Hand-over note, after the visit to a road-marking contractor

Their crews still set out guide lines by hand, on foot in traffic, before the marking machine comes. They want a GPS road premarking robot: a small self-driving machine that follows the road plan by satellite and lays a thin guide line of water-based titanium dioxide liquid. We expect to build 200 a year.

What they need:
- Line within 10 mm of the plan at 0.7 m/s. It must know which way it points before it sets off.
- 5 L of liquid at 1.3 kg/L, and at least 3 km of line on a fill. Their lines take 42 to 70 mL a minute.
- 10 hours on a charge. A flat battery is changed at the roadside without taking covers off.
- 1.4 m/s between jobs, slopes of 15%, loose stones of 50 mm, and now and then a kerb hit at 0.7 m/s.
- It travels in an estate car: at most 950 mm long and 650 mm wide. Two people lift it filled, at most 50 kg.
- It carries the survey antenna they already stock: 152 mm across, 5/8-11 UNC thread, TNC socket. People will lean on it, so allow a 100 N push.
- Outdoor work, -10 to 60 °C, with rain, dust and paint.
- Emergency stop to ISO 13850. One failed contact must not leave the drive powered. A dead robot must still roll by hand.

Money: works cost of 5,000 euros, and no more than 10,000 euros for tooling in all.

We are a general metalworking and assembly firm. We have lathes, mills, welding, presses, saws, laser cutting, folding, tube bending and a paint line. Regular suppliers cover castings, mouldings, rubber, printed parts, extrusions, circuit boards, plating and catalogue drives.

---

**1. Loads from the brief**

I budget 33 kg empty, but the pieces add up to an estimated 38 kg. With 6.5 kg of paint I therefore size for 44.5 kg.

- Drive: a 15% slope while gaining 1.5 m/s² takes 44.5 × (1.5 + 9.81 × 0.148) = 131 N. On a 330 mm wheel that is 131 × 0.165 / 2 = 11 N m each.
- Kerb: 44.5 kg at 0.7 m/s holds 11 J. If wheel and fork give 7 mm, the blow averages about 1,600 N; its peak, as in a spring, is about twice that, 3,200 N.
- Jolts: three times the weight, about 600 N at the castor.

**2. The nozzle sits on the turning point**

Two driven wheels steer by their speed difference, and a castor runs in front. The nozzle hangs under the middle of the axle, so it stays put when the robot turns on the spot. Going straight ahead, no wheel crosses the wet line. Four fixed wheels would scrub sideways in every turn. A steered wheel would add another powered axis.

**3. Motors lie fore and aft, so the battery can leave**

Motors in line across the axle would fit the 650 mm width, but they would close the way out at the rear. I choose right-angle gearmotors along the side frames. The 204 mm battery tray passes between their covers, which are 214 mm apart. Two thumb screws free the battery's keeper.

- Ratio: worm 15:1 and spurs 54:26 give 31:1.
- Torque: 0.64 N m × 31 × 0.68 = 13 N m rated, against 11 needed.
- Speed: 570 deg/s on a 330 mm wheel is 1.6 m/s.
- Brake: 0.4 × 31 = 12 N m a wheel, against 5.3 to hold on the slope.
- Bearings: a 345 N jolt acts 73 mm outside the outer 6004, and the two bearings are 65 mm apart. The outer one takes 345 × 138 / 65 = 730 N, which is light work for its size.

A single 31:1 worm would tend to lock. This one runs back once both brake levers are turned, so a dead robot can be pushed.

**4. Antennas farther apart than the car allows**

One antenna gives no heading at rest, so there are two. A 10 mm error between them is 0.87° at 659 mm and 0.59° at 969 mm. A fixed beam for the longer base would make the robot 1,145 mm long. A folding arm puts hinge play into the heading. The rear antenna therefore rides on a size 15 profile rail with 310 mm of travel, solid end stops and a star knob to clamp it.

Slid out, a 100 N push can act 460 mm behind the rear carriage. With carriages 84 mm apart, that one takes 100 × 544 / 84 = 650 N of its 11.4 kN. The bridge over them is 3 mm stainless, bolted through the deck to 5 mm steel seats. These reach about 120 MPa.

**5. A frame to take the castor's knock**

The deck needs a 315 × 304 mm opening for the electronics, which leaves only 40 mm of sheet at each side. So 25 pieces of one S235 tube, 20 × 20 × 1.2 mm, carry the load.

The kerb blow is 211 mm below the nose tube, and the braces are 101 mm below it. At the average blow they share 1,600 × 211 / 101 = 3,340 N. Run straight back, each would push 1,670 N into the floor tube 121 mm from its end. Even with fixed ends that gives about 250 MPa, above the steel's 235. Splayed 40°, they end at the front posts.

In a jolt the weakest place in the nose rails is the hole that clears a hatch nut. In reverse the castor's axle swings 189 mm ahead of it. Even without the braces' help that gives 300 N × 189 mm / 290 mm³ = 196 MPa.

**6. Covers without moulds**

A moulded body would use up the tooling money, so the covers are laser cut and folded.

- Deck: 2 mm S235, powder coated.
- Guards: 1.5 mm aluminium 5052.
- Hatch: 1.2 mm stainless 430, because the whip antennas' magnets hold on it and would not on 304.
- Tank tray: 1 mm stainless 304, which takes spilled paint without a coat.

**7. Paint: downhill, then metered**

The canister lies 8° nose down above the hatch. Its tap sits 36 mm above its floor, so a silicone elbow in the outlet reaches down inside, to 4 mm above the floor's front edge. Its hose runs inside the left guard to a strainer, a metering pump, a valve and a 0.8 mm nozzle. The nozzle's tip is 33 mm above the road, on a 30 mm stub of hose that bends when a stone hits it. Wheels apart, the lowest rigidly fixed piece is at 62 mm.

**8. Stop, wiring and water**

The stop button's two contacts have separate leads. One drops the contactor, pump and valve. The other drops the driver's torque enable and both brakes. If that one stuck, the brakes would stay released and the robot could roll away downhill. A relay on the main board, held in by the first contact, therefore sits in the second one's feed, and either contact alone sets the brakes. A diode keeps the driver's charge from holding the relay in. Before each start the board checks that the open relay cuts the feed. Driver, board and all modules but the potted remote receiver, which hangs under the hatch, sit in a gasketed aluminium box with seven cable glands and a membrane vent. The rear antenna's lead hangs in a loop long enough for the slide.

**Bought:** gearmotors, wheels, castor, battery, rail set, canister, pump, valve, electronic modules, lamp, buttons and catches.

**Making, at 200 a year**
- Tubes: sawn, mitred, drilled and welded in a jig. Rivet-nut holes are drilled after welding, so that distortion does not shift them.
- Plates and covers: laser cut and folded. Most small ones are tumbled; deck, guards and the two trays are edge-brushed.
- Hubs, hub caps and masts: turned. Rail block and stop: milled.
- Handles: bent stainless tube with welded-in threaded inserts.

**Assembly and service**
1. Weld and coat the frame; set the rivet nuts.
2. Fit castor, gearmotors and hubs.
3. Fit pump, valve and nozzle to the battery tray, and hang it under the frame.
4. Fit the filled electronics box.
5. Dress the deck on the bench, lower it and bolt it down. Close the box through its opening.
6. Slide in the battery; fit hatch, slide, lamp, tank tray and wheels.
7. Press the elbow into the canister's outlet, by hand through the filler. Set in the canister, run the hose, and screw on the antennas.
8. Test the stop circuit; calibrate track and nozzle offset.

**Check against the brief**
- 10 mm line: to be tested. Heading at rest: met by layout.
- 5 L carried: met. 3 km a fill: only just reached on paper. The pump's 100 mL/min covers the flow, but its metering at 42 and 70 and the liquid left behind must be measured. At 70 mL/min 3 km takes the full 5 L. Without the elbow about 0.75 L would stay behind, and the other 4.25 L would give only 2.5 km. With it about 0.03 L stays, so 5.05 L goes in and gives 3.0 km; the canister is bought with at least 5.3 L to the neck. On a 15% climb it lies level, and 3.6 × 31 × 18 cm = 2 L would stay below the tap. Below the elbow it is 0.4 × 31 × 18 cm = 0.2 L, so a fill for one long climb takes 5.25 L, 0.3 kg more.
- 10 hours: not shown. 600 Wh / 55 W = 10.9 h leaves 8% of the pack for cold and ageing, and the 55 W is an estimate. Draw and capacity at -10 °C are to be measured; if they fall short, the pack must grow.
- Battery change: met, with no cover removed. The antenna's loop has to be held aside.
- 1.4 m/s: met, 1.6. 15% slope: met for torque, 11 of 13 N m before rolling drag; grip on a wet slope is to be tested.
- 50 mm stones: met for rigid pieces, at 62 mm. The nozzle's stub is to be tested.
- Kerb: missed on paper, and to be tested. The estimate is 200 MPa in the castor seat's flange at the average blow but 400 at the peak, above the steel's 235. Flange, nose posts, nose tube and braces must be sized anew for 3,200 N, which may add weight. A hit at full speed would be harder.
- Size: met, 835 × 572 mm with the slide in and the castor trailing.
- 50 kg filled: to be weighed. The estimate is 44.5, which is 5 kg over my own budget, and the stronger castor mounting may add to that.
- Antenna fit: met. 100 N push: met at the bridge seats with the slide out, 120 of 235 MPa; the front stand is to be tested.
- Weather and -10 to 60 °C: to be tested. Frost stays open: a water-based liquid can freeze below 0 °C, and the model has no heating. The buyer has to tell us its freezing point; if that is above -10 °C, everything from canister to nozzle needs heat, which the 55 W leaves out.
- Stop: met by layout; either contact alone cuts the drive and sets the brakes. The board reads each one alone, ahead of the relay, or a stuck one would go unseen. ISO 13850 and a stop on a slope are to be tested.
- Pushed by hand: met by layout; the effort is to be tested.
- Works cost and tooling: not costed. Supplier prices, shop times and tooling have to be added up before release. One tube size, folded covers and catalogue drives help to keep them low.

Trade-offs I accept: the slide must come off before the hatch opens, and its plain steel rail needs oil. Still open: the satellite receiver's 2.4 GHz strip antenna has no measured range yet. If it proves too short, the antenna must be moved or replaced.

I have not yet drawn the stronger castor mounting into the model that follows. It holds up the release.

design.py (build123d, millimetres) builds the pieces and their assembly, and ends with product, the parts list, where each made piece names the folder of its shop programs. Its other words: bodies: what moves as one, the first standing still; joins: how the copies of a body hold; joints: a tree, each at 0 in the pose drawn; stops: copies that meet at the end of a range; couples: gears, screws, belts and cables; rolls: how it runs on the floor; cables: drawn only; order: each copy with the way it comes from, and how far; show: about six seconds of the product at work; along: threaded on before the wire is fixed; in_place: wound, tied or threaded where it sits; carries: the load of its use; yearly: how many are made in a year; spec: the ratings, loads, sizes and flows of such a product; drives: what moves each axis; tools: tool points with their payload; unit: two parts of one bought reducer or screw. Part 1 of 4:

FILE: design.py
"""GPS road premarking robot. x runs forward, y to the robot's left; the origin is on the floor under the drive axle."""

from math import acos, atan2, cos, dist, pi, radians, sin, tan

from build123d import *


CUT, KEEP = Mode.SUBTRACT, Mode.INTERSECT
SIDES = (-1, 1)  # right, left
UP, DOWN, FORE, AFT = (0, 0, 1), (0, 0, -1), (1, 0, 0), (-1, 0, 0)

# Holes
CLEAR = {3: 3.4, 4: 4.5, 5: 5.5, 6: 6.6, 8: 9}
LOOSE = {5: 5.8}  # ISO 273 coarse
FLOAT = {5: 7, 6: 8.5}  # under a flange bolt or a foot, where sheet meets the welded frame
PITCH, TAP_DRILL, LEAD_IN = {3: 0.5, 4: 0.7, 5: 0.8, 6: 1, 8: 1.25, 10: 1}, {3: 2.5, 4: 3.3, 5: 4.2, 6: 5, 8: 6.8}, 0.5
CLINCH_HOLE = {3: 4.2, 4: 5.4, 5: 6.4}
RIVET_HOLE, RIVET_HEAD_D, RIVET_HEAD = {5: 7, 6: 9}, {5: 10, 6: 13}, {5: 1, 6: 1.5}
RIVET_L, RIVET_THREAD, RIVET_NECK = {5: 8.5, 6: 9.5}, {5: 5.5, 6: 6.5}, {5: 5.6, 6: 7.2}  # as set, without the collar that folds behind the sheet
VENT_D, NUT_ROOM, SMA_HOLE, BUTTON_HOLE = 4, 12, 6.5, 22.3
LAMP_LEAD_HOLE, LAMP_LEAD_BORE, LAMP_GROMMET_D, GROMMET_LIP = 12, 8, 16, 2
GROMMET_PLAY = 0.1  # the middle of the +0.2 / -0 that a grommet's hole may have

# Wheels
WHEEL_D, TYRE_W, TRACK = 330, 62, 510
AXLE_Z = WHEEL_D / 2
RIM_D, RIM_SEAT_D, RIM_W, RIM_LIP = 226, 206, 42, 5
SPOKES, WHEEL_PHASE, TREAD_PITCHES, TREAD_DEPTH = 5, 14, 40, 3.5
RIM_PAD_D, RIM_PAD_T, WHEEL_PCD = 88, 10, 64
HUB_D, HUB_L, HUB_FLANGE_D, HUB_FLANGE_T, HUB_PILOT_D, HUB_PILOT_L = 34, 49, 80, 14, 45, 9
HUB_BORE, HUB_BORE_L, HUB_RECESS_D, HUB_FILLET, HUB_PILOT_PLAY = 17, 50, 28, 2, 0.1
KEY_W, KEY_L, KEY_CHAMFER, KEY_SEAT, KEYWAY_TO = 5, 25, 0.3, 3, 10.8  # DIN 6885 A 5 x 5 on a 17 mm shaft
CAP_D, CAP_T, CAP_CHAMFER = 44.8, 4, 0.5
CAP_NECK = (40, 2.5)  # leaves 1.5 under the lip, above the rim, for a screwdriver
CAP_SPIGOT_L, CAP_PLAY, CAP_GROOVE_D, CAP_GROOVE, CAP_RING, HUB_MOUTH = 8, 0.1, 24.7, (2.5, 5.2), (24, 2), (0.55, 1.5)  # O-ring 24 x 2, squeezed 17%
WASHER_D, WASHER_T = 25, 5

# Deck
DECK_Z, DECK_T, DECK_R, SKIRT = 325, 2, 2, 30
DECK_REAR, DECK_KNEE, DECK_NOSE, DECK_Y, TAPER = -53, 358, 605, 192, 23
LEG_Y, LEG_Z, LEG_SCREW_Z = 110, 150, 273
OPENING, OPENING_R = [(97, 152), (390, 152), (412, 96)], 5  # its left half; passes the lid of the electronics box
NOSE_SLOT = 12  # the deck seats on the rear posts; slots at the nose take up the frame's length
SKIRT_SCREW_Z, SKIRT_SCREW_X, SKIRT_SCREW_S = 308, (198, 323), (105, 236)
HOSE_HOLE, HOSE_HOLE_D = (580, 68), 22
BUTTON_X, BUTTON_Y = 474, 93
DECK_SMA, HATCH_SMA = [(-21, 134), (62, -58)], [(116, 131), (106, -55)]
CORNER_GAP = 0.25
EDGE_BREAK = 0.2  # brushed onto the cut edges of deck, guards and trays, which are too large for the tumbler

# Frame
TUBE, TUBE_WALL = 20, 1.2
RAIL_Y = 173
TOP_Z, MID_Z, LOW_Z = DECK_Z - DECK_T - RIVET_HEAD[6] - TUBE / 2, 273, 210
REAR_POST_X, FRONT_POST_X, FRONT_POST_Z = DECK_REAR + DECK_T + RIVET_HEAD[5] + TUBE / 2, 258, 182
UPPER_SPACER_X, LOWER_SPACER_X = 141, 122
MID_CROSS_X, NOSE_X, NOSE_BOLT_Y, NOSE_POST_Y = 140, 508, 53, 25
RAIL_KNEE = DECK_KNEE - (DECK_Y - RAIL_Y) * tan(radians(TAPER / 2))
NOSE_CROSS_Y = RAIL_Y - (NOSE_X - RAIL_KNEE) * tan(radians(TAPER)) + TUBE / 2 / cos(radians(TAPER))
CROSS_Y, FRAME_Y, FRAME_FLOOR = RAIL_Y - TUBE / 2, RAIL_Y + TUBE / 2, LOW_Z - TUBE / 2
PLATE_T = 5
TOP_CROSS_X, TOP_CROSS_Z, BRIDGE_SEAT_Y = 22, DECK_Z - DECK_T - PLATE_T - TUBE / 2, (21, 49)  # the slide's bridge stands on two seats on this tube
# Two braces lead a blow on the castor from the flange of its seat to the front posts: 1600 N at its axle give 125 MPa in the nose posts and 200 in the flange
BRACE_Y, BRACE_ANGLE, SEAT_FLANGE_X, SEAT_NOTCH = 157, 40, 405, (52, 14)
DECK_BOSS_D, DECK_BOSS_L, DECK_BOSS_TAP_L = 12, DECK_Z - DECK_T - MID_Z - TUBE / 2, 18  # on the rear cross tube, for the deck's middle bolt
MOTOR_PLATE = [(-46, 51), (-46, -30), (60, -62), (100, -62), (100, 51)]
MOTOR_PLATE_HOLE = 55
MOTOR_PLATE_WINDOW = [(38, 28), (38, -36), (62, -46), (74, -46), (74, 28)]

# Castor, to its data sheet
CASTOR_D = 200  # wheel diameter
CASTOR_W = 50  # tread width
CASTOR_H = 235  # total height, floor to plate top
CASTOR_PL = 140  # plate length
CASTOR_PW = 110  # plate width
CASTOR_PT = 4  # plate thickness
CASTOR_HX = 105  # bolt holes apart, along the plate's length
CASTOR_HY = 80  # bolt holes apart, along its width
CASTOR_HOLE = 11  # bolt hole
CASTOR_OFF = 55  # axle behind the swivel axis
CASTOR_HUB = 59  # hub length, between the fork's legs
CASTOR_AXLE = 12  # axle bolt
CASTOR_T = 4  # fork sheet thickness
CASTOR_RACE = 86  # diameter of the swivel bearing
CASTOR_RH = 14  # height of the swivel bearing
CASTOR_PHASE = -35

# Guards
GUARD_T, GUARD_R, GUARD_X, GUARD_S, GUARD_Z, GUARD_TOP, GUARD_RISE, GUARD_RISE_S = 1.5, 1.5, 168, 255, 202, 319, 19.5, 22
SLOT_W, SLOT_Z, SLOT_PITCH = 5, 219, 15
SHORT_SLOT, LONG_SLOT, KNEE_SLOT = (198, 272), (223, 354), (314, 28)
RISING_SLOTS = [(38, 219, 48), (38, 234, 42), (38, 249, 44), (38, 264, 60), (38, 279, 22), (99, 241, 52), (95, 255, 32), (95, 270, 46), (143, 272, 40), (167, 267, 56)]

# Cable ties. A hose tie: its place along the left guard, then the circles (inset, z, radius) that it wraps: the web under a slot, and the hose
TIE_W, TIE_T, TIE_HEAD = 3.6, 1, 5
REAR_TIE = (22, [(2.75, 215.8, 1.1), (2.75, 202.8, 1.1), (16.4, 196.6, 9.2), (16.4, 203.7, 9.2)])
FRONT_TIE = (200, [(2.75, 275.8, 1.1), (2.75, 265, 1.1), (23.3, 275, 8.2)])
MOTOR_TIE_X, MOTOR_LEAD_Y, BATTERY_TIE_Y, ANTENNA_TIE_X, HANDLE_TIE_Y = 106, 192, -75, 40, (0, 80)
LEAD_D, POWER_LEAD_D, ENCODER_LEAD_D = 4, 7, 5

# Gearmotors: y from the mounting face outwards, x and z from the axle
WORM_Y, LAY_X, LAY_Z, WORM_RATIO, SPUR_TEETH, SPUR_MODULE = -21, 52, -30, 15, (54, 26), 1.5
CASE_SPLIT, CASE_PILOT_D, CASE_PILOT_L, SEAL_W, SHAFT_SHOULDER, SHAFT_END = -60, 54, 13, 7, 14, 63
CASE_BOLTS = [(-32, 18), (-32, -18), (86, 22), (86, -48)]
COVER_SCREWS = [(17, 47), (-38, 32), (-38, -32), (10, -50), (82, -41), (62, 8)]
SPUR_Y, WHEEL_FACE, WORM_D, MESH_GAP = -50, 14, 15, 0.4
MOTOR_X, MOTOR_L, MOTOR_W, MOTOR_FLANGE_T, MOTOR_PCD, MOTOR_PILOT_D = 152, 94, 60, 10, 70, 50
MOTOR_BORE, STATOR_X, ROTOR_D, SHAFT_FLAT = 54, (14, 46), 30, 1
SHIELD_X, SHIELD_D, SHIELD_PRESS = (49, 58), 56, 0.03  # the end shield is pressed in behind stator and rotor, up to a step
BRAKE_X, BRAKE_D, BRAKE_BORE, BRAKE_PLATE_T, ENCODER_X = (60, 78), 50, 16, 3, (81, 90)
RELEASE_R, RELEASE_W, RELEASE_T, RELEASE_SWING = 52, 10, 2, 30  # the brake's hand lever, under the motor's tail
MOTOR_TAIL = BRAKE_X[1] - 0.2  # the tail cover begins at the lever's slot, and so goes on over the lever
WORM_HUB_D, WORM_KEY_L = 22, 14
CIRCLIP = (29.4, 23.6, 1.2)  # DIN 472 28 x 1.2
POWER_PLUG, ENCODER_PLUG = (68, -8), (84, 12)
BEARINGS = {"6004": (20, 42, 12), "6001": (12, 28, 8), "608": (8, 22, 7)}

# Battery tray and battery
BAY_T, BAY_R, BAY_X, BAY_Y, BAY_Z, BAY_LIP, BAY_EAR = 2, 2, (-92, 272), 102, 112, 29, 22
BAY_RISE_X, BAY_EAR_X, BAY_SCREW_Y = (-45, 20), 125, 114
BATTERY, BATTERY_X, BATTERY_SOCKET, MAT_T = (200, 197, 72), 166.5, (-76, 52), 2
BATTERY_PAD, BATTERY_PAD_Y, BATTERY_PAD_Z = (5, 20, 15), 60, 130  # two on the front lip, squeezed 30% by 55 N in all
BATTERY_STRAP, BATTERY_STRAP_Z = (42, 50, 25), 41  # reach, span and width of the pull loop
BATTERY_Z = BAY_Z + BAY_T + MAT_T
KEEPER, KEEPER_SCREW, KEEPER_WINDOW = (68, 110, 20), (8, 40), (70, 36)  # foot, width, lip

# Electronics
BOX_T, BOX_R, BOX_X, BOX_Y, BOX_H, BOX_SCREW_Y = 1.5, 1.5, (104, 384), 138, 73, 124
BOX_Z = LOW_Z + TUBE / 2 + RIVET_HEAD[5]
BOX_FLOOR, SEALANT_LEG = BOX_Z + BOX_T, 6
LID_T, LID_LAP, LID_SKIRT, LID_POST_L, LID_POST_INSET, LID_POST_TAP = 1, 4, 14, 75, 11, 12
LID_Z, GASKET_W, GASKET_T = BOX_FLOOR + LID_POST_L, 8, 5  # the posts stop the lid with the walls 30% into its sponge gasket
# Cable glands M20 x 1.5: height, thread length, spanner size, bore; their slit inserts have a hole (up, across, d) for each lead
GLAND_D, GLAND_H, GLAND_THREAD_L, GLAND_FLATS, GLAND_BORE, GLAND_INSERT, GLAND_NUT, GLAND_Z = 20, 27, 8, 25, 14, (17, 6.5, 24), (26, 6), 260
GLAND_HOLES = {"Motor": [(-3, 0, POWER_LEAD_D), (4, 0, ENCODER_LEAD_D)], "Battery": [(0, -3, 4), (0, 3, 4)], "Signal": [(3, 0, 4), (-2, -3, 3), (-2, 3, 3)]}
GLANDS = {  # end of the box, y, insert
    "right motor": (0, -100, "Motor"), "left motor": (0, 100, "Motor"), "battery": (0, -50, "Battery"),
    "outputs": (0, 0, "Signal"), "aerials": (0, 50, "Signal"), "front right": (1, -50, "Signal"), "front left": (1, 50, "Signal"),
}
BREATHER_D, BREATHER_X, BREATHER_NUT, WALL_HOLE_PLAY = 12, 320, (17, 4), 0.2  # membrane vent M12 x 1.5 in the left wall
BOARD, BOARD_R, BOARD_AT, BOARD_HOLE_D, STANDOFF_L = (100, 130, 1.6), 3, (326, -52), 3.2, 10
BOARD_HOLES = [(x, y) for x in (-45, 45) for y in (-60, 0, 60)]
BOARD_PLUGS = {
    "supply": (-42, -48), "contactor": (-42, -35), "pump": (-42, -23), "valve": (-42, -12), "lamp": (-42, 15), "driver enable": (-42, 29), "driver": (-42, 42),
    "power button": (42, -48), "stop button": (42, -34), "remote": (42, -15), "inertial unit": (42, 15), "modem": (42, 42), "receiver": (14, 57), "second stop": (-14, 57),
}
MODULE_EAR, MODULE_EAR_T = 7, 3
MODULES = {  # place, turn, case
    "Servo driver": ((205, 45), 90, (120, 90, 34)),
    "Contactor": ((200, -60), 0, (46, 40, 44)),
    "Fuse holder": ((200, -112), 0, (50, 24, 22)),
    "RTK receiver": ((322, 92), 0, (78, 60, 28)),
    "Modem": ((322, 38), 0, (66, 40, 22)),
    "Inertial unit": ((130, 0), 90, (34, 26, 20)),
}
MODULE_SOCKETS = {"RTK receiver": [(-26, 14), (10, 14), (-26, -14)], "Modem": [(-22, 8), (4, 8)]}  # SMA, on top, with 40 mm over them for plug and bend
MODULE_SOCKET_H = 6
REMOTE_AT, REMOTE, REMOTE_SCREWS = (188, 132), (44, 32, 16), [(0, -6), (-7, 6), (7, 6)]

# Hatch, catches, tank tray
HATCH_T, HATCH_Z, HATCH_X, HATCH_INSET, HATCH_R = 1.2, DECK_Z + RIVET_HEAD[5], (87, 424), 5, 18
HATCH_TOP = HATCH_Z + HATCH_T
HATCH_SCREW_X, HATCH_SCREW_S, HATCH_FRONT_SCREW = (141, 249), 25, (406, 132)
TRIM_OUT, TRIM_IN, TRIM_H, TRIM_SQUEEZE = 2.5, 9, 5.5, 0.25  # the rivet nuts' heads stop the hatch with the trim's lower lip squeezed 20%
CATCH_X, CATCH_Y, CATCH_BASE, CATCH_SCREWS, CATCH_POSTS, CATCH_PIN_Z = (155, 360), 95, (66, 26, 9), 22, 44, 31
JAW_W, CHEEK_Y, CHEEK_R = 12, (6.4, 9), 11  # the striker's cheeks straddle the jaws, and hold the tray sideways
TRAY_T, TRAY_R, TRAY_X, TRAY_Y, TRAY_Z, TRAY_H = 1, 1, (94, 419), 106, 380, 36
NOTCH_Y, NOTCH_DEPTH, RIM_TRIM_T, RIM_TRIM_H = (26, 42), 28, 2, 13
TOE_STOP_X, TOE_STOP_Y, TOE_STOP_H, TOE_STOP_GAP = 381.5, (22, 58), 27, 2  # two tabs, folded up from the floor, stop the canister's foot

# Canister, from where its bottom lies on the tray's rim
CAN_TILT, CAN_X, CAN_Y, CAN_WALL, CAN_R, CAN_FOOT = 8, (-40, 282), 92, 2, 14, 263
CAN_SADDLE, CAN_SADDLE_Z, CAN_RIB_X, CAN_SHOULDER_Z, CAN_CREST_Z, CAN_CREST_Y = (12, 112), 80, 140, 112, 137, 42
CAN_HANDLE_D, CAN_HANDLE_Z, CAN_BANDS, CAN_BAND_W, CAN_BAND_DEPTH, CAN_BLEND = 28, 118, (30, 52), 7, 0.8, 16
NECK_X, NECK_D, NECK_Z, CAN_CAP_D, CAN_CAP_Z, CAN_CAP_RIBS = 211, 100, 144, 115, (124, 147), 24
VENT_Y, VENT_RING_Y = -17, 31
TAP_Z, TAP_X, TAP_BORE, OUTLET_D, PLUG_X, PLUG_D = 42, 285, 9, 26, 306, 18
PICKUP_D, PICKUP_BORE, PICKUP_Z = TAP_BORE + 5, 8, 6  # an elbow in the outlet draws from the front edge of the canister's floor
COUPLING_X, COUPLING_D, COUPLING_END = 328, 40, 388
HOSE_D, HOSE_BORE, LINE_D, LINE_BORE = 16, 11, 10, 6

# Paint unit under the battery tray
PAINT_Z, PUMP_X, PUMP_Y, PUMP_STUDS = 88, 95, 70, [(x, y) for x in (73, 117) for y in (5, 35)]
VALVE_W, VALVE_SCREW_Y, BARB_L, BARB_RISE = 26, 8, 16, 0.4
VALVE_BRACKET, VALVE_BRACKET_T, VALVE_SLOT, VALVE_STUDS = (52, 60, 44), 3, 6, [(x, y) for x in (-29, -57) for y in (-21, 21)]
HOLDER_FLATS, HOLDER_L, HOLDER_BORE, HOLDER_THREAD, HOLDER_THREAD_L, TAIL_L = 14, 4, 3.5, 10, 8, 9
NOZZLE_HOSE_L, NOZZLE_L, ORIFICE, ORIFICE_L = 30, 8, 0.8, 1  # the nozzle hangs on a stub of hose, which gives way to a stone and springs back
NOZZLE_Z = PAINT_Z - VALVE_W / 2 - HOLDER_L - NOZZLE_HOSE_L

# Antenna slide
BRIDGE_T, BRIDGE_R, BRIDGE_Z, BRIDGE_X, BRIDGE_Y, BRIDGE_SKIRT = 3, 3, 367, (-56, 84), 24, 13
BRIDGE_LEG_X, BRIDGE_FOOT_Y, BRIDGE_ARCH_R, BRIDGE_BOLT_X, BRIDGE_BOLT_Y = (-15, 47), 49, 22, (-4, 36), 40
RAIL_W, RAIL_WAIST, RAIL_X, RAIL_PITCH, RAIL_HOLE_X = 15, 11, (-138, 452), 60, -130  # profile rail, size 15
RAIL_COUNTERBORE, CARRIAGE_TAP_L = (7.5, 5.3), 6
CARRIAGE, CARRIAGE_STEEL, CARRIAGE_GAP, CARRIAGE_HOLES, CARRIAGE_X = (61.4, 34, 28), 39.4, 4.3, 26, (-28, 56)
SLIDE_Z = BRIDGE_Z - BRIDGE_T - CARRIAGE[2]
RAIL_TOP, SLIDE_TRAVEL = SLIDE_Z + RAIL_W, 310
BLOCK_X, BLOCK_Y, BLOCK_Z, GROOVE_W = (-140, CARRIAGE_X[0] - CARRIAGE[0] / 2), 30, (344, 372), 15.2
BLOCK_POCKET, BLOCK_TAP_L, RAIL_TAP_L = (16, 10), 14, 12
STOP_X, STOP_Y, STOP_Z = (CARRIAGE_X[1] + CARRIAGE[0] / 2 + SLIDE_TRAVEL, 456), 14, (342, 370)
ARM_T, ARM_END, ARM_Y, ARM_R, ARM_SLOT_X, ARM_SLOT_Y, ARM_SLOT_R = 8, -178, 33, 18, (-168, -141), 21, 8
ARM_BOLT_X, ARM_BOLT_Y, REAR_MAST_X = (-119, -77), 23, -98
KNOB_X, KNOB_D, KNOB_H, KNOB_STUD, KNOB_NUT_SCREW_Y = 14, 40, 25, 45, 14
KNOB_BACKING = (20, 36)  # leads the knob's thrust into the bridge's walls

# Masts and antennas
MAST_D, MAST_L, MAST_THREAD, MAST_PITCH, MAST_THREAD_L, MAST_CHAMFER, MAST_RELIEF, MAST_TAP_L = 18, 84, 15.875, 2.309, 15, 1.5, (12.6, 4), 16  # 5/8-11 UNC
FRONT_MAST_X, STAND_T, STAND_R, STAND_Z, STAND_Y = 561, 2, 2, 361, 29
STAND_TOP_X, STAND_BASE_X, STAND_FOOT_X, STAND_FOOT_Y, STAND_BOLT_Y = (536, 582), (515, 597), (535, 583), 56, 47
MAST_BACKING = (40, 48)  # leads a push on the front mast into the stand's legs
DISC_D, DISC_RIM_Z, DISC_H, DISC_SOCKET_R = 152, 34, 53, 42
WHIP_AT, LONG_WHIP, SHORT_WHIP = (263, 142), (268, (88, 182)), (230, (165,))  # height, coils
WHIP_MAGNET = (26, 5)
STRIP_AT, STRIP, STRIP_R = (22, 100), (116, 26, 2), 3
STRIP_PAD_T = 10  # foam holds the strip antenna off the steel deck, which would short it
STRIP_Z = DECK_Z + STRIP_PAD_T
SMA_D, SMA_PITCH, SMA_Z = 6.35, 0.706, (-8, 9)  # 1/4-36 UNS

# Handles
HANDLE_D, HANDLE_WALL, HANDLE_R, HANDLE_Z, HANDLE_REACH = 20, 2, 20, 310, {"rear": 50, "front": 42}
HANDLE_Y, REAR_HANDLE_X = {"rear": 131, "front": 70}, DECK_REAR - HANDLE_REACH["rear"]
INSERT_D, INSERT_L, INSERT_TAP, INSERT_SINK = 15.7, 16, 8, 3  # sunk to leave room for its weld
# The handles are bolted to the deck on the bench; a plate behind the skirt spreads each one's load towards the deck's bolts
LUG_Y, LUG_Z, HANDLE_BAR = (113, 159), 286, (164, 22)

# Stack light
LAMP_AT, LAMP_FOOT, LAMP_HOLES, LAMP_FOOT_T, LAMP_PIVOT, LAMP_KNUCKLE_D, LAMP_KNUCKLE_W, LAMP_SOCKET_D = (9, -146), 72, 54, 7, 40, 48, 28, 25
LAMP_D, LAMP_STEM_D, LAMP_STEM, LAMP_BASE, LAMP_TIER, LAMP_RING, LAMP_CAP = 55, 19, (46, 78), 58, 40, 6, 14
LAMP_SPIGOT, LAMP_ROD_D, LAMP_ROD_GRIP, LAMP_STEM_GRIP = 2, 4, 8, 10  # the tiers nest and a tie rod draws the cap down on them
LAMP_NUT_Y, LAMP_NUT_POCKET = 7, 8.2
LAMP_STACK = 3 * LAMP_TIER + 2 * LAMP_RING
LAMP_ROD_L, LAMP_STEM_L = LAMP_STACK + 2 * LAMP_ROD_GRIP, LAMP_STEM[1] - LAMP_STEM[0] + 2 * LAMP_STEM_GRIP


# Modelling helpers

def rod(d, start, end, axis="z", at=(0, 0), mode=Mode.ADD):
    """A cylinder between two stations of an axis; at: the other two coordinates."""
    middle = list(at)
    middle.insert("xyz".index(axis), (start + end) / 2)
    with Locations(tuple(middle)):
        Cylinder(d / 2, abs(end - start), rotation={"x": (0, 90, 0), "y": (90, 0, 0), "z": (0, 0, 0)}[axis], mode=mode)


def block(x, y, z, mode=Mode.ADD):
    """A box between the two ends of each range."""
    with Locations((sum(x) / 2, sum(y) / 2, sum(z) / 2)):
        Box(abs(x[1] - x[0]), abs(y[1] - y[0]), abs(z[1] - z[0]), mode=mode)


def about(size, middle=0):
    return middle - size / 2, middle + size / 2


def side_plane(y):
    """A sketch plane in x and z at that y; it extrudes towards -y."""
    return Plane.XZ.offset(-y)


def rounded_path(corners, radii, closed):
    """Straight runs between the corners, joined by arcs."""
    corners, stations = [Vector(c) for c in corners], []
    for i, (p, r) in enumerate(zip(corners, radii)):
        if not r:
            stations.append((p,))
            continue
        back, on = (corners[i - 1] - p).normalized(), (corners[(i + 1) % len(corners)] - p).normalized()
        half = radians(back.get_angle(on)) / 2
        stations.append((p + back * (r / tan(half)), p + (back + on).normalized() * (r / sin(half) - r), p + on * (r / tan(half))))
    with BuildLine() as path:
        for here, there in zip(stations, stations[1:] + [stations[0] if closed else None]):
            if len(here) == 3:
                ThreePointArc(*here)
            if there and (there[0] - here[-1]).length > 1e-6:
                Line(here[-1], there[0])
    return path.wire()


def outline(points, plane=Plane.XY):
    """A closed sketch through corners (u, v) or (u, v, radius)."""
    face = Face(rounded_path([p[:2] for p in points], [p[2] if len(p) > 2 else 0 for p in points], True))
    return plane * (face if face.normal_at().Z > 0 else -face)


def panel(x, y, r, z=0):
    """A level sketch between the two ends of each range, with round corners."""
    return outline([(x[0], y[0], r), (x[1], y[0], r), (x[1], y[1], r), (x[0], y[1], r)], Plane.XY.offset(z))


def hull(circles, plane):
    """The sketch that wraps circles (u, v, radius), listed anticlockwise."""
    def rim(circle, angle):
        return circle[0] + circle[2] * cos(angle), circle[1] + circle[2] * sin(angle)

    pairs = list(zip(circles, circles[1:] + circles[:1]))
    normals = [atan2(b[1] - a[1], b[0] - a[0]) - acos((a[2] - b[2]) / dist(a[:2], b[:2])) for a, b in pairs]
    with BuildSketch() as sketch:
        with BuildLine():
            for (a, b), arrives, leaves in zip(pairs, normals[-1:] + normals, normals):
                ThreePointArc(rim(a, arrives), rim(a, arrives + (leaves - arrives) % (2 * pi) / 2), rim(a, leaves))
                Line(rim(a, leaves), rim(b, leaves))
        make_face()
    return plane * sketch.sketch.face()


def strip(points, t, r, plane):
    """The section of bent sheet: points are the corners of its middle line, r the inner radius."""
    ways = [(Vector(b) - Vector(a)).normalized() for a, b in zip(points, points[1:])]
    left, right = [], []
    for p, a, b in zip(points, ways[:1] + ways, ways + ways[-1:]):
        mitre, turn = Vector(-a.Y - b.Y, a.X + b.X) * (t / 2 / (1 + a.dot(b))), a.cross(b).Z
        radii = (0, 0) if abs(turn) < 1e-9 else (r, r + t) if turn > 0 else (r + t, r)
        left.append((p[0] + mitre.X, p[1] + mitre.Y, radii[0]))
        right.append((p[0] - mitre.X, p[1] - mitre.Y, radii[1]))
    return outline(right + left[::-1], plane)


def flange(a, b, z, t, r, height, way, past=(0, 0)):
    """A flange on the edge a to b of a plate whose outer face lies at z. The bend stops short of each corner as its relief; past: how far the flat runs on."""
    along = Vector(b[0] - a[0], b[1] - a[1]).normalized()
    out, length = Vector(along.Y, -along.X), dist(a, b)
    plane = Plane((*a, z), out, out.cross(Vector(0, 0, way)))
    extrude(Pos(along * t / 2) * strip([(0, t / 2), (r + t / 2, t / 2), (r + t / 2, height)], t, r, plane), amount=length - t, dir=along)
    if any(past):
        flat = outline([(r, r + t + CORNER_GAP), (r + t, r + t + CORNER_GAP), (r + t, height), (r, height)], plane)
        extrude(Pos(-along * past[0]) * flat, amount=length + sum(past), dir=along)


def pan(x, half, z, t, r, height):
    """A folded tray with closed corners, open upwards."""
    k = r + t
    corners = [(x[0] + k, k - half), (x[1] - k, k - half), (x[1] - k, half - k), (x[0] + k, half - k)]
    extrude(outline(corners, Plane.XY.offset(z)), amount=t)
    for i, past in enumerate((k, r - CORNER_GAP) * 2):
        flange(corners[i], corners[(i + 1) % 4], z, t, r, height, 1, (past, past))


def break_edges(sheet, t, size, seams=False):
    """Chamfers the cut edges on both faces of a sheet; seams: also where folded corners meet. Round holes stay square, for what is pressed or set in them."""
    def open_and_sharp(edge):
        one, two = normals[edge]
        return one.get_angle(two) > 60 and (seams or not any(sheet.part.is_inside(edge @ 0.5 + way * 2 * CORNER_GAP) for way in (one, two)))

    normals = {}
    for face in sheet.faces():
        for edge in face.edges().filter_by(lambda e: e.length > 1.5 * t and not e.is_closed):
            normals.setdefault(edge, []).append(face.normal_at(edge @ 0.5))
    if size:
        chamfer([edge for edge in normals if open_and_sharp(edge)], size)


def holes(d, places, z):
    with Locations(*[(*p, sum(z) / 2) for p in places]):
        Cylinder(d / 2, abs(z[1] - z[0]), mode=CUT)


def tapped(d, length, mouth=0):
    """A blind thread from z = 0 down, with the drill's run-out and point, and a countersunk mouth."""
    core, floor = TAP_DRILL[d] / 2, -length - 3 * PITCH[d]
    lead_in = [(d / 2 + mouth, 0), (d / 2, -mouth)] if mouth else [(d / 2, 0)]
    with BuildPart() as hole:
        revolve(outline([(0, 0), *lead_in, (d / 2, -length), (core, -length), (core, floor), (0, floor - core * tan(radians(20)))], Plane.XZ), Axis.Z)
    return hole.part


def facing(point, way):
    """The place of a screw or nut whose z points that way."""
    return Plane(point, z_dir=way).location


def both(x, y):
    return [(x, s * y) for s in SIDES]


def grid(centre, pitch):
    return [(centre[0] + i * pitch[0] / 2, centre[1] + j * pitch[1] / 2) for i in SIDES for j in SIDES]


def on_taper(s, inset, side):
    """The point s along the deck's tapered edge from its knee, inset square to that edge."""
    a = radians(TAPER)
    return DECK_KNEE + s * cos(a) - inset * sin(a), side * (DECK_Y - s * sin(a) - inset * cos(a))


def taper_normal(side):
    return sin(radians(TAPER)), side * cos(radians(TAPER)), 0


def plan(rear, front, inset, r=0, knee_r=0):
    """The deck's outline, inset at the sides and cut off at rear and front."""
    knee, y = DECK_KNEE - inset * tan(radians(TAPER / 2)), DECK_Y - inset
    nose = y - (front - knee) * tan(radians(TAPER))
    return [(rear, -y, r), (knee, -y, knee_r), (front, -nose, r), (front, nose, r), (knee, y, knee_r), (rear, y, r)]


def skirt_screws(inset, sides=SIDES):
    """Point and outward direction of each screw in the deck's skirt."""
    return [row for side in sides for row in [((x, side * (DECK_Y - inset), SKIRT_SCREW_Z), (0, side, 0)) for x in SKIRT_SCREW_X]
            + [((*on_taper(s, inset, side), SKIRT_SCREW_Z), taper_normal(side)) for s in SKIRT_SCREW_S]]


def module_screws(name):
    (x, y), turn, (length, width, _) = MODULES[name]
    across = about(width - 30) if width > 80 else (0,)
    return [(x - v, y + u) if turn else (x + u, y + v) for u in about(length + 2 * MODULE_EAR) for v in across]


# Hole patterns that two pieces share
DECK_BOLTS, MIDDLE_BOLT = both(REAR_POST_X, RAIL_Y) + both(NOSE_X, NOSE_BOLT_Y), (REAR_POST_X, 0)
HATCH_SCREWS = [p for x in HATCH_SCREW_X for p in both(x, RAIL_Y)] + [on_taper(HATCH_SCREW_S, DECK_Y - RAIL_Y, s) for s in SIDES] + both(*HATCH_FRONT_SCREW)
LAMP_SCREWS = grid(LAMP_AT, (LAMP_HOLES, LAMP_HOLES))
BRIDGE_BOLTS = [p for x in BRIDGE_BOLT_X for p in both(x, BRIDGE_BOLT_Y)]
STAND_BOLTS = both(sum(STAND_FOOT_X) / 2, STAND_BOLT_Y)
CARRIAGE_SCREWS = [p for x in CARRIAGE_X for p in grid((x, 0), (CARRIAGE_HOLES, CARRIAGE_HOLES))]
ARM_BOLTS = [p for x in ARM_BOLT_X for p in both(x, ARM_BOLT_Y)]
RAIL_HOLES = [(x, 0) for x in range(RAIL_HOLE_X, RAIL_X[1], RAIL_PITCH)]
CATCHES = [p for x in CATCH_X for p in both(x, CATCH_Y)]
CATCH_HOLES = [(u, y) for x, y in CATCHES for u in about(CATCH_SCREWS, x)]
REMOTE_HOLES = [(REMOTE_AT[0] + x, REMOTE_AT[1] + y) for x, y in REMOTE_SCREWS]
BAY_SCREWS = both(MID_CROSS_X, BAY_SCREW_Y) + both(FRONT_POST_X, BAY_SCREW_Y)
BOX_SCREWS = both(MID_CROSS_X, BOX_SCREW_Y) + both(FRONT_POST_X, BOX_SCREW_Y)
MODULE_SCREWS = [p for name in MODULES for p in module_screws(name)]
BOARD_SCREWS = [(BOARD_AT[0] + x, BOARD_AT[1] + y) for x, y in BOARD_HOLES]
CASTOR_BOLTS = grid((NOSE_X, 0), (CASTOR_HX, CASTOR_HY))
LID_POSTS = both(BOX_X[0] + LID_POST_INSET, BOX_Y - LID_POST_INSET) + both(BOX_X[1] - LID_POST_INSET, BOX_Y - LID_POST_INSET)
GLAND_PLACES = {name: Plane((BOX_X[end], y, GLAND_Z), UP, (AFT, FORE)[end]).location for name, (end, y, _) in GLANDS.items()}
WHEEL_BOLTS = [(WHEEL_PCD / 2 * cos(radians(a)), WHEEL_PCD / 2 * sin(radians(a))) for a in range(0, 360, 90)]
MOTOR_SCREWS = grid((0, 0), (MOTOR_PCD * cos(radians(45)),) * 2)


# Frame. Each tube lies along its own x: ends, mitres, and holes as (x, diameter, the wall that is drilled).

POST_TOP, LOW_TOP = TOP_Z - TUBE / 2, LOW_Z + TUBE / 2
NOSE_RAIL_L = (NOSE_X - TUBE / 2 - RAIL_KNEE) / cos(radians(TAPER))
NOSE_RAIL_HOLE = HATCH_SCREW_S - (DECK_Y - RAIL_Y) * tan(radians(TAPER / 2))
BRACE_L = (SEAT_FLANGE_X - FRONT_POST_X - TUBE / 2) / cos(radians(BRACE_ANGLE))
TUBES = {
    "Top rail": ((REAR_POST_X - TUBE / 2, RAIL_KNEE), (0, 0),
                 [(REAR_POST_X, RIVET_HOLE[6], UP)] + [(x, NUT_ROOM, UP) for x in (*about(LAMP_HOLES, LAMP_AT[0]), *HATCH_SCREW_X)]),
    "Side rail": ((REAR_POST_X + TUBE / 2, FRONT_POST_X - TUBE / 2), (0, 0), [(REAR_POST_X + 2 * TUBE, VENT_D, DOWN)]),
    "Rear post": ((FRAME_FLOOR, POST_TOP), (0, 0), [(LEG_SCREW_Z, RIVET_HOLE[5], UP)]),
    "Front post": ((FRONT_POST_Z, POST_TOP), (0, 0), []),
    "Upper spacer": ((MID_Z + TUBE / 2, POST_TOP), (0, 0), [((MID_Z + TOP_Z) / 2, VENT_D, DOWN)]),
    "Lower spacer": ((LOW_TOP, MID_Z - TUBE / 2), (0, 0), [((LOW_Z + MID_Z) / 2, VENT_D, DOWN)]),
    "Rear cross tube": ((-CROSS_Y, CROSS_Y), (0, 0), [(0, VENT_D, DOWN)]),
    "Top cross tube": ((-CROSS_Y, CROSS_Y), (0, 0), [(0, VENT_D, DOWN)]),
    "Floor cross tube": ((-CROSS_Y, CROSS_Y), (0, 0),
                         [(s * BOX_SCREW_Y, RIVET_HOLE[5], UP) for s in SIDES] + [(s * BAY_SCREW_Y, RIVET_HOLE[5], DOWN) for s in SIDES] + [(0, VENT_D, DOWN)]),
    "Right nose rail": ((0, NOSE_RAIL_L), (TAPER, TAPER), [(NOSE_RAIL_HOLE, NUT_ROOM, UP)]),
    "Left nose rail": ((0, NOSE_RAIL_L), (-TAPER, -TAPER), [(NOSE_RAIL_HOLE, NUT_ROOM, UP)]),
    "Nose cross tube": ((-NOSE_CROSS_Y, NOSE_CROSS_Y), (-TAPER, TAPER), [(s * NOSE_BOLT_Y, RIVET_HOLE[6], UP) for s in SIDES]),
    "Castor brace": ((0, BRACE_L), (BRACE_ANGLE, BRACE_ANGLE), [(2 * TUBE, VENT_D, UP), (2 * TUBE, VENT_D, DOWN)]),
    "Nose post": ((CASTOR_H + PLATE_T, POST_TOP), (0, 0), [(MID_Z, VENT_D, UP)]),
}


def frame_tube(name):
    (start, end), mitres, drilled = TUBES[name]
    first, last = (TUBE * tan(radians(m)) for m in mitres)
    with BuildPart() as tube:
        with BuildSketch(Plane.YZ.offset(start - TUBE)):
            RectangleRounded(TUBE, TUBE, 2 * TUBE_WALL)
            RectangleRounded(TUBE - 2 * TUBE_WALL, TUBE - 2 * TUBE_WALL, TUBE_WALL, mode=CUT)
        extrude(amount=end - start + 2 * TUBE)
        extrude(outline([(start - first, -TUBE), (end - last, -TUBE), (end + last, TUBE), (start + first, TUBE)]), amount=TUBE, both=True, mode=KEEP)
        for x, d, wall in drilled:
            rod(d, 0, wall[2] * TUBE, at=(x, 0), mode=CUT)
    return tube.part


def make_top_rail():
    return frame_tube("Top rail")


def make_side_rail():
    return frame_tube("Side rail")


def make_rear_post():
    return frame_tube("Rear post")


def make_front_post():
    return frame_tube("Front post")


def make_upper_spacer():
    return frame_tube("Upper spacer")


def make_lower_spacer():
    return frame_tube("Lower spacer")


def make_rear_cross_tube():
    return frame_tube("Rear cross tube")


def make_floor_cross_tube():
    return frame_tube("Floor cross tube")


def make_right_nose_rail():
    return frame_tube("Right nose rail")


def make_left_nose_rail():
    return frame_tube("Left nose rail")


def make_nose_cross_tube():
    return frame_tube("Nose cross tube")


def make_top_cross_tube():
    return frame_tube("Top cross tube")


def make_castor_brace():
    return frame_tube("Castor brace")


def make_nose_post():
    return frame_tube("Nose post")


def make_motor_plate():
    with BuildPart() as plate:
        extrude(outline([(*p, 8) for p in MOTOR_PLATE]), amount=PLATE_T)
        holes(MOTOR_PLATE_HOLE, [(0, 0)], (0, PLATE_T))
        extrude(outline([(*p, 6) for p in MOTOR_PLATE_WINDOW]), amount=PLATE_T, mode=CUT)
        holes(CLEAR[6], CASE_BOLTS, (0, PLATE_T))
    return plate.part


def make_castor_seat():
    t, rear, front, y, low = PLATE_T, SEAT_FLANGE_X - NOSE_X, CASTOR_PL / 2, CASTOR_PW / 2, FRAME_FLOOR - CASTOR_H
    notch_y, notch_z = SEAT_NOTCH[0] / 2, low + SEAT_NOTCH[1]
    with BuildPart() as seat:
        extrude(strip([(front, t / 2), (rear + t / 2, t / 2), (rear + t / 2, low)], t, t, Plane.XZ), amount=y, both=True)
        fillet(seat.edges().filter_by(Axis.Z).group_by(Axis.X)[-1], 12)
        extrude(outline([(-notch_y, low), (notch_y, low), (notch_y, notch_z, 8), (-notch_y, notch_z, 8)], Plane.YZ.offset(rear)), amount=t, mode=CUT)
        holes(CASTOR_HOLE, grid((0, 0), (CASTOR_HX, CASTOR_HY)), (0, t))
    return seat.part


def make_bridge_seat():
    with BuildPart() as seat:
        extrude(panel(BRIDGE_LEG_X, BRIDGE_SEAT_Y, 3), amount=PLATE_T)
        holes(5, [(x, BRIDGE_BOLT_Y) for x in BRIDGE_BOLT_X], (0, PLATE_T))
    return seat.part


def make_deck_boss():
    with BuildPart() as boss:
        rod(DECK_BOSS_D, -DECK_BOSS_L, 0)
        chamfer(boss.edges().group_by(Axis.Z)[-1], LEAD_IN)
        add(tapped(6, DECK_BOSS_TAP_L, LEAD_IN), mode=CUT)
    return boss.part


def make_handle_lug():
    with BuildPart() as lug:
        extrude(panel(LUG_Y, (LUG_Z, HANDLE_Z + HANDLE_BAR[1] / 2), 3), amount=PLATE_T / 2, both=True)
        holes(CLEAR[8], [(HANDLE_Y["rear"], HANDLE_Z)], about(PLATE_T))
    return lug.part


def make_handle_bar():
    with BuildPart() as bar:
        with BuildSketch():
            RectangleRounded(*HANDLE_BAR, 4)
        extrude(amount=PLATE_T)
        holes(CLEAR[8], [(s * HANDLE_Y["front"], 0) for s in SIDES], (0, PLATE_T))
    return bar.part


def make_mast_backing():
    with BuildPart() as plate:
        with BuildSketch():
            RectangleRounded(*MAST_BACKING, 3)
        extrude(amount=PLATE_T)
        holes(CLEAR[8], [(0, 0)], (0, PLATE_T))
    return plate.part


def make_knob_backing():
    with BuildPart() as plate:
        with BuildSketch():
            RectangleRounded(*KNOB_BACKING, 2)
        extrude(amount=PLATE_T)
        holes(CLEAR[8], [(0, 0)], (0, PLATE_T))
        holes(3, both(0, KNOB_NUT_SCREW_Y), (0, PLATE_T))
    return plate.part


# Sheet metal, drawn in the robot's own x, y and z

def make_deck(edge_break=EDGE_BREAK):
    k, z = DECK_R + DECK_T, (DECK_Z - DECK_T, DECK_Z)
    corners = [p[:2] for p in plan(DECK_REAR + k, DECK_NOSE - k, k)]
    butt, knee, nose = DECK_R - CORNER_GAP, 0.2, 1.1  # the skirts meet at the corners
    with BuildPart() as deck:
        extrude(outline(corners, Plane.XY.offset(z[0])), amount=DECK_T)
        for i, past in enumerate([(k, knee), (knee, nose), (nose, nose), (nose, knee), (knee, k)]):
            flange(corners[i], corners[i + 1], DECK_Z, DECK_T, DECK_R, SKIRT, -1, past)
        flange(corners[5], corners[0], DECK_Z, DECK_T, DECK_R, DECK_Z - LEG_Z, -1, (butt, butt))
        bay = [(-LEG_Y, LEG_Z - 1), (LEG_Y, LEG_Z - 1), (LEG_Y, DECK_Z - SKIRT, 6), (-LEG_Y, DECK_Z - SKIRT, 6)]
        extrude(outline(bay, Plane.YZ.offset(DECK_REAR)), amount=DECK_T, mode=CUT)
        extrude(outline([(x, s * y, OPENING_R) for s in SIDES for x, y in OPENING[::-s]], Plane.XY.offset(z[0])), amount=DECK_T, mode=CUT)
        holes(FLOAT[6], [*DECK_BOLTS[:2], MIDDLE_BOLT], z)
        with BuildSketch(Plane.XY.offset(z[0])):
            with Locations(*DECK_BOLTS[2:]):
                SlotOverall(NOSE_SLOT, FLOAT[6])
        extrude(amount=DECK_T, mode=CUT)
        holes(RIVET_HOLE[5], HATCH_SCREWS, z)
        holes(FLOAT[6], BRIDGE_BOLTS, z)
        holes(CLINCH_HOLE[5], LAMP_SCREWS + STAND_BOLTS, z)
        holes(BUTTON_HOLE, both(BUTTON_X, BUTTON_Y), z)
        holes(SMA_HOLE, DECK_SMA, z)
        holes(HOSE_HOLE_D, [HOSE_HOLE], z)
        holes(LAMP_LEAD_HOLE + GROMMET_PLAY, [LAMP_AT], z)
        with Locations(*[facing(p, way) for p, way in skirt_screws(0)]):
            Cylinder(CLEAR[5] / 2, 3 * DECK_T, mode=CUT)
        for s in SIDES:
            rod(FLOAT[5], DECK_REAR, DECK_REAR + DECK_T, "x", (s * RAIL_Y, LEG_SCREW_Z), CUT)
            rod(CLEAR[8], DECK_REAR, DECK_REAR + DECK_T, "x", (s * HANDLE_Y["rear"], HANDLE_Z), CUT)
            rod(CLEAR[8], DECK_NOSE - DECK_T, DECK_NOSE, "x", (s * HANDLE_Y["front"], HANDLE_Z), CUT)
        break_edges(deck, DECK_T, edge_break, seams=True)
    return deck.part


def make_right_guard(edge_break=EDGE_BREAK):
    inset = DECK_T + GUARD_T / 2
    knee = (DECK_KNEE - inset * tan(radians(TAPER / 2)), inset - DECK_Y)
    straight = side_plane(knee[1])
    tapered = Plane((*knee, 0), (cos(radians(TAPER)), sin(radians(TAPER)), 0), taper_normal(-1))
    rise = tan(radians(GUARD_RISE))
    with BuildPart() as guard:
        extrude(strip([(GUARD_X, knee[1]), knee, on_taper(GUARD_S, inset, -1)], GUARD_T, GUARD_R, Plane.XY.offset(GUARD_Z)), amount=GUARD_TOP - GUARD_Z)
        extrude(outline([(GUARD_RISE_S, GUARD_Z), (GUARD_RISE_S + GUARD_S, GUARD_Z), (GUARD_RISE_S + GUARD_S, GUARD_Z + GUARD_S * rise)], tapered), amount=GUARD_T, both=True, mode=CUT)
        with BuildSketch(straight):
            for row in range(5):
                for x0, x1 in [LONG_SLOT] if row % 2 else [SHORT_SLOT, (KNEE_SLOT[0], knee[0] + SLOT_W)]:
                    with Locations(((x0 + x1) / 2, SLOT_Z + row * SLOT_PITCH)):
                        SlotOverall(x1 - x0, SLOT_W)
        extrude(amount=2 * GUARD_T, both=True, mode=CUT)
        with BuildSketch(tapered):
            with Locations(*[((KNEE_SLOT[1] - SLOT_W) / 2, SLOT_Z + row * SLOT_PITCH) for row in (0, 2, 4)]):
                SlotOverall(KNEE_SLOT[1] + SLOT_W, SLOT_W)
            for s, z, length in RISING_SLOTS:
                with Locations((s + length / 2, z + length / 2 * rise)):
                    SlotCenterToCenter(length, SLOT_W, rotation=GUARD_RISE)
        extrude(amount=2 * GUARD_T, both=True, mode=CUT)
        with Locations(*[facing(p, way) for p, way in skirt_screws(inset, (-1,))]):
            Cylinder(CLINCH_HOLE[5] / 2, 2 * GUARD_T, mode=CUT)
        break_edges(guard, GUARD_T, edge_break)
    return guard.part


def make_left_guard(edge_break=EDGE_BREAK):
    with BuildPart() as guard:
        add(mirror(make_right_guard(edge_break), Plane.XZ, mode=Mode.PRIVATE))
    return guard.part


def make_battery_tray(edge_break=EDGE_BREAK):
    t, k, top = BAY_T, BAY_R + BAY_T, FRAME_FLOOR - RIVET_HEAD[5]
    x0, x1, y = BAY_X[0] + k, BAY_X[1] - k, BAY_Y - t / 2
    hat = [(-BAY_Y - BAY_EAR, top - t / 2), (-y, top - t / 2), (-y, BAY_Z + t / 2), (y, BAY_Z + t / 2), (y, top - t / 2), (BAY_Y + BAY_EAR, top - t / 2)]
    low, high = BAY_Z + BAY_LIP, top - 2 * k
    lip, past = BAY_Y - k - 2 * t, (2 * t + BAY_R - CORNER_GAP,) * 2
    with BuildPart() as floor:  # with a lip at each end
        block((x0, x1), about(2 * lip - t), (BAY_Z, BAY_Z + t))
        flange((x0, lip), (x0, -lip), BAY_Z, t, BAY_R, BAY_LIP, 1, past)
        flange((x1, -lip), (x1, lip), BAY_Z, t, BAY_R, BAY_LIP, 1, past)
        break_edges(floor, t, edge_break)
    with BuildPart() as tray:
        extrude(strip(hat, t, BAY_R, Plane.YZ.offset(x0)), amount=x1 - x0)
        above = [(x0, low), (BAY_RISE_X[0], low, 10), (BAY_RISE_X[1], high, 10), (BAY_EAR_X, high, 2), (BAY_EAR_X, top), (x0, top)]
        extrude(outline(above, Plane.XZ), amount=2 * BAY_Y, both=True, mode=CUT)
        break_edges(tray, t, edge_break)
        add(floor.part)
        holes(LOOSE[5], BAY_SCREWS, (top - t, top))
        holes(4, PUMP_STUDS + VALVE_STUDS, (BAY_Z, BAY_Z + t))
        holes(CLINCH_HOLE[5], both(*KEEPER_SCREW), (BAY_Z, BAY_Z + t))
        holes(8, [(-76, 0)], (BAY_Z, BAY_Z + t))  # drain
    return tray.part


def make_battery_keeper():
    foot, width, lip = KEEPER
    x, z, top = BATTERY_X - BATTERY[0] / 2 - BAY_T / 2, BAY_Z + 1.5 * BAY_T, BATTERY_Z + BATTERY[2] + BAY_T / 2
    with BuildPart() as keeper:
        extrude(strip([(x - foot, z), (x, z), (x, top), (x + lip, top)], BAY_T, BAY_R, Plane.XZ), amount=width / 2, both=True)
        holes(LOOSE[5], both(*KEEPER_SCREW), about(BAY_T, z))
        with BuildSketch(Plane.YZ.offset(x)):  # for the pack's pull loop
            with Locations((0, BATTERY_Z + BATTERY_STRAP_Z)):
                RectangleRounded(*KEEPER_WINDOW, 6)
        extrude(amount=BAY_T, both=True, mode=CUT)
    return keeper.part


def make_electronics_box():
    z = (BOX_Z, BOX_FLOOR)
    with BuildPart() as box:
        pan(BOX_X, BOX_Y, BOX_Z, BOX_T, BOX_R, BOX_H)
        holes(LOOSE[5], BOX_SCREWS, z)
        holes(4, MODULE_SCREWS + LID_POSTS, z)  # pressed-in studs leave the floor tight
        holes(CLINCH_HOLE[3], BOARD_SCREWS, z)
        for end, y, _ in GLANDS.values():
            rod(GLAND_D + WALL_HOLE_PLAY, *about(2 * BOX_T, BOX_X[end]), "x", (y, GLAND_Z), CUT)
        rod(BREATHER_D + WALL_HOLE_PLAY, BOX_Y - BOX_T, BOX_Y, "y", (BREATHER_X, GLAND_Z), CUT)
    return box.part


def make_box_lid():
    """Drawn as it is folded, its skirt upwards."""
    with BuildPart() as lid:
        pan((BOX_X[0] - LID_LAP, BOX_X[1] + LID_LAP), BOX_Y + LID_LAP, 0, LID_T, LID_T, LID_SKIRT)
        holes(CLEAR[4], LID_POSTS, (0, LID_T))
    return lid.part


def hatch_outline(grow, z):
    return outline(plan(HATCH_X[0] - grow, HATCH_X[1] + grow, HATCH_INSET - grow, HATCH_R + grow, 2 * HATCH_R + grow), Plane.XY.offset(z))


def make_hatch():
    z = (HATCH_Z, HATCH_TOP)
    with BuildPart() as hatch:
        extrude(hatch_outline(0, HATCH_Z), amount=HATCH_T)
        holes(CLEAR[5], HATCH_SCREWS, z)
        holes(CLEAR[4], CATCH_HOLES + REMOTE_HOLES, z)
        holes(SMA_HOLE, HATCH_SMA, z)
    return hatch.part


def notch(grow, drop):
    """The cut in the tank tray's front wall that the tap lies in."""
    top, floor = TRAY_Z + TRAY_H - drop, TRAY_Z + TRAY_H - NOTCH_DEPTH - drop
    side = [(NOTCH_Y[0] + grow, floor, 6), (NOTCH_Y[1] + grow, top), (NOTCH_Y[1] + grow, top + TRAY_H)]
    return outline(side + [(-p[0], *p[1:]) for p in side[::-1]], Plane.YZ.offset(TRAY_X[1]))

def make_tank_tray(edge_break=EDGE_BREAK):
    with BuildPart() as tray:
        pan(TRAY_X, TRAY_Y, TRAY_Z, TRAY_T, TRAY_R, TRAY_H)
        extrude(notch(0, 0), amount=2 * TRAY_T, both=True, mode=CUT)
        holes(CLEAR[4], CATCH_HOLES, (TRAY_Z, TRAY_Z + TRAY_T))
        x, z, root = TOE_STOP_X + TRAY_T / 2, TRAY_Z + TRAY_T / 2, TOE_STOP_X - TRAY_R - TOE_STOP_GAP
        for y0, y1 in (TOE_STOP_Y, (-TOE_STOP_Y[1], -TOE_STOP_Y[0])):
            extrude(panel((root, TOE_STOP_X + TOE_STOP_H + 1.5 * TOE_STOP_GAP), (y0 - TOE_STOP_GAP, y1 + TOE_STOP_GAP), TOE_STOP_GAP / 2, TRAY_Z), amount=TRAY_T, mode=CUT)
            extrude(strip([(root, z), (x, z), (x, TRAY_Z + TOE_STOP_H)], TRAY_T, TRAY_R, side_plane(y0)), amount=y1 - y0, dir=(0, 1, 0))
        break_edges(tray, TRAY_T, edge_break)
    return tray.part


def hat_section(top, half, foot, t, r, x):
    z0, z1, y = DECK_Z + t / 2, top - t / 2, half - t / 2
    return strip([(-foot, z0), (-y, z0), (-y, z1), (y, z1), (y, z0), (foot, z0)], t, r, Plane.YZ.offset(x))


def make_slide_bridge():
    z, skirt = (BRIDGE_Z - BRIDGE_T, BRIDGE_Z), BRIDGE_Z - BRIDGE_SKIRT
    with BuildPart() as bridge:
        extrude(hat_section(BRIDGE_Z, BRIDGE_Y, BRIDGE_FOOT_Y, BRIDGE_T, BRIDGE_R, BRIDGE_X[0]), amount=BRIDGE_X[1] - BRIDGE_X[0])
        for end, leg in zip(BRIDGE_X, BRIDGE_LEG_X):
            extrude(outline([(end, DECK_Z), (leg, DECK_Z), (leg, skirt, BRIDGE_ARCH_R), (end, skirt)], Plane.XZ), amount=BRIDGE_FOOT_Y, both=True, mode=CUT)
        fillet(bridge.edges().filter_by(Axis.Z).filter_by(lambda e: abs(e.center().Y) > BRIDGE_FOOT_Y - 1), 5)
        holes(LOOSE[5], BRIDGE_BOLTS, (DECK_Z, DECK_Z + BRIDGE_T))
        holes(CLEAR[4], CARRIAGE_SCREWS, z)
        holes(CLEAR[8], [(KNOB_X, 0)], z)
        holes(CLEAR[3], both(KNOB_X, KNOB_NUT_SCREW_Y), z)
    return bridge.part


def make_mast_stand():
    k = STAND_R + STAND_T
    low, high = DECK_Z + k + 1, STAND_Z - k
    with BuildPart() as stand:
        extrude(hat_section(STAND_Z, STAND_Y, STAND_FOOT_Y, STAND_T, STAND_R, STAND_BASE_X[0]), amount=STAND_BASE_X[1] - STAND_BASE_X[0])
        rear, front = ([(foot, DECK_Z), (foot, low), (base, low, 1), (top, high), (top, STAND_Z)] for foot, base, top in zip(STAND_FOOT_X, STAND_BASE_X, STAND_TOP_X))
        extrude(outline(rear + front[::-1], Plane.XZ), amount=STAND_FOOT_Y, both=True, mode=KEEP)
        holes(CLEAR[5], STAND_BOLTS, (DECK_Z, DECK_Z + STAND_T))
        holes(CLEAR[8], [(FRONT_MAST_X, 0)], (STAND_Z - STAND_T, STAND_Z))
    return stand.part


def make_valve_bracket():
    (foot, width, height), t = VALVE_BRACKET, VALVE_BRACKET_T
    x, z = -VALVE_W / 2 - t / 2, BAY_Z - t / 2
    with BuildPart() as bracket:
        extrude(strip([(x - foot, z), (x, z), (x, z - height)], t, t, Plane.XZ), amount=width / 2, both=True)
        holes(CLEAR[4], VALVE_STUDS, about(t, z))
        with BuildSketch(Plane.YZ.offset(x)):  # the slots set the nozzle's height
            with Locations(*[(s * VALVE_SCREW_Y, PAINT_Z - VALVE_SLOT / 2) for s in SIDES]):
                SlotCenterToCenter(2 * VALVE_SLOT, CLEAR[4], rotation=90)
        extrude(amount=t, both=True, mode=CUT)
    return bracket.part


def make_antenna_plate():
    z = (BLOCK_Z[1], BLOCK_Z[1] + ARM_T)
    with BuildPart() as plate:
        extrude(outline([(ARM_END, -ARM_Y, ARM_R), (BLOCK_X[1], -ARM_Y, 2), (BLOCK_X[1], ARM_Y, 2), (ARM_END, ARM_Y, ARM_R)], Plane.XY.offset(z[0])), amount=ARM_T)
        with BuildSketch(Plane.XY.offset(z[0])):  # finger slot
            with Locations((sum(ARM_SLOT_X) / 2, 0)):
                RectangleRounded(ARM_SLOT_X[1] - ARM_SLOT_X[0], 2 * ARM_SLOT_Y, ARM_SLOT_R)
        extrude(amount=ARM_T, mode=CUT)
        holes(CLEAR[6], ARM_BOLTS, z)
        holes(CLEAR[8], [(REAR_MAST_X, 0)], z)
    return plate.part


# Machined and bent pieces

def make_rail_block():
    with BuildPart() as part:
        block(BLOCK_X, about(2 * BLOCK_Y), BLOCK_Z)
        block(BLOCK_X, about(GROOVE_W), (BLOCK_Z[0], RAIL_TOP), CUT)
        holes(BLOCK_POCKET[0], [(REAR_MAST_X, 0)], (BLOCK_Z[1] - BLOCK_POCKET[1], BLOCK_Z[1]))
        with Locations(*[(*p, BLOCK_Z[1]) for p in ARM_BOLTS]):
            add(tapped(6, BLOCK_TAP_L, LEAD_IN), mode=CUT)
        with Locations(*[facing((*p, RAIL_TOP), DOWN) for p in RAIL_HOLES[:2]]):
            add(tapped(4, RAIL_TAP_L, LEAD_IN), mode=CUT)
    return part.part


def make_rail_stop():
    with BuildPart() as part:
        block(STOP_X, about(2 * STOP_Y), STOP_Z)
        block(STOP_X, about(GROOVE_W), (STOP_Z[0], RAIL_TOP), CUT)
        with Locations(facing((*RAIL_HOLES[-1], RAIL_TOP), DOWN)):
            add(tapped(4, RAIL_TAP_L, LEAD_IN), mode=CUT)
    return part.part


def make_mast():
    (relief_d, relief_l), top = MAST_RELIEF, MAST_L + MAST_THREAD_L
    r, thread = MAST_D / 2, MAST_THREAD / 2
    with BuildPart() as mast:
        revolve(outline([(0, 0), (r - LEAD_IN, 0), (r, LEAD_IN), (r, MAST_L), (relief_d / 2, MAST_L), (relief_d / 2, MAST_L + relief_l), (thread, MAST_L + relief_l),
                         (thread, top - MAST_CHAMFER), (thread - MAST_CHAMFER, top), (0, top)], Plane.XZ), Axis.Z)
        with Locations(facing((0, 0, 0), DOWN)):
            add(tapped(8, MAST_TAP_L, LEAD_IN), mode=CUT)
    return mast.part


def make_wheel_hub():
    c, face, pilot = LEAD_IN, HUB_L + HUB_FLANGE_T, (HUB_PILOT_D - HUB_PILOT_PLAY) / 2
    bore, recess, top = HUB_BORE / 2, HUB_RECESS_D / 2, face + HUB_PILOT_L
    with BuildPart() as hub:
        revolve(outline([(bore + c, 0), (HUB_D / 2 - c, 0), (HUB_D / 2, c), (HUB_D / 2, HUB_L, HUB_FILLET), (HUB_FLANGE_D / 2, HUB_L), (HUB_FLANGE_D / 2, face - c), (HUB_FLANGE_D / 2 - c, face),
                         (pilot, face), (pilot, top - c), (pilot - c, top), (recess + HUB_MOUTH[0], top), (recess, top - HUB_MOUTH[1]),
                         (recess, HUB_BORE_L), (bore, HUB_BORE_L), (bore, c)], Plane.XZ), Axis.Z)
        block((0, KEYWAY_TO), about(KEY_W), (0, HUB_BORE_L), CUT)
        holes(8, WHEEL_BOLTS, (HUB_L, face))
    return hub.part
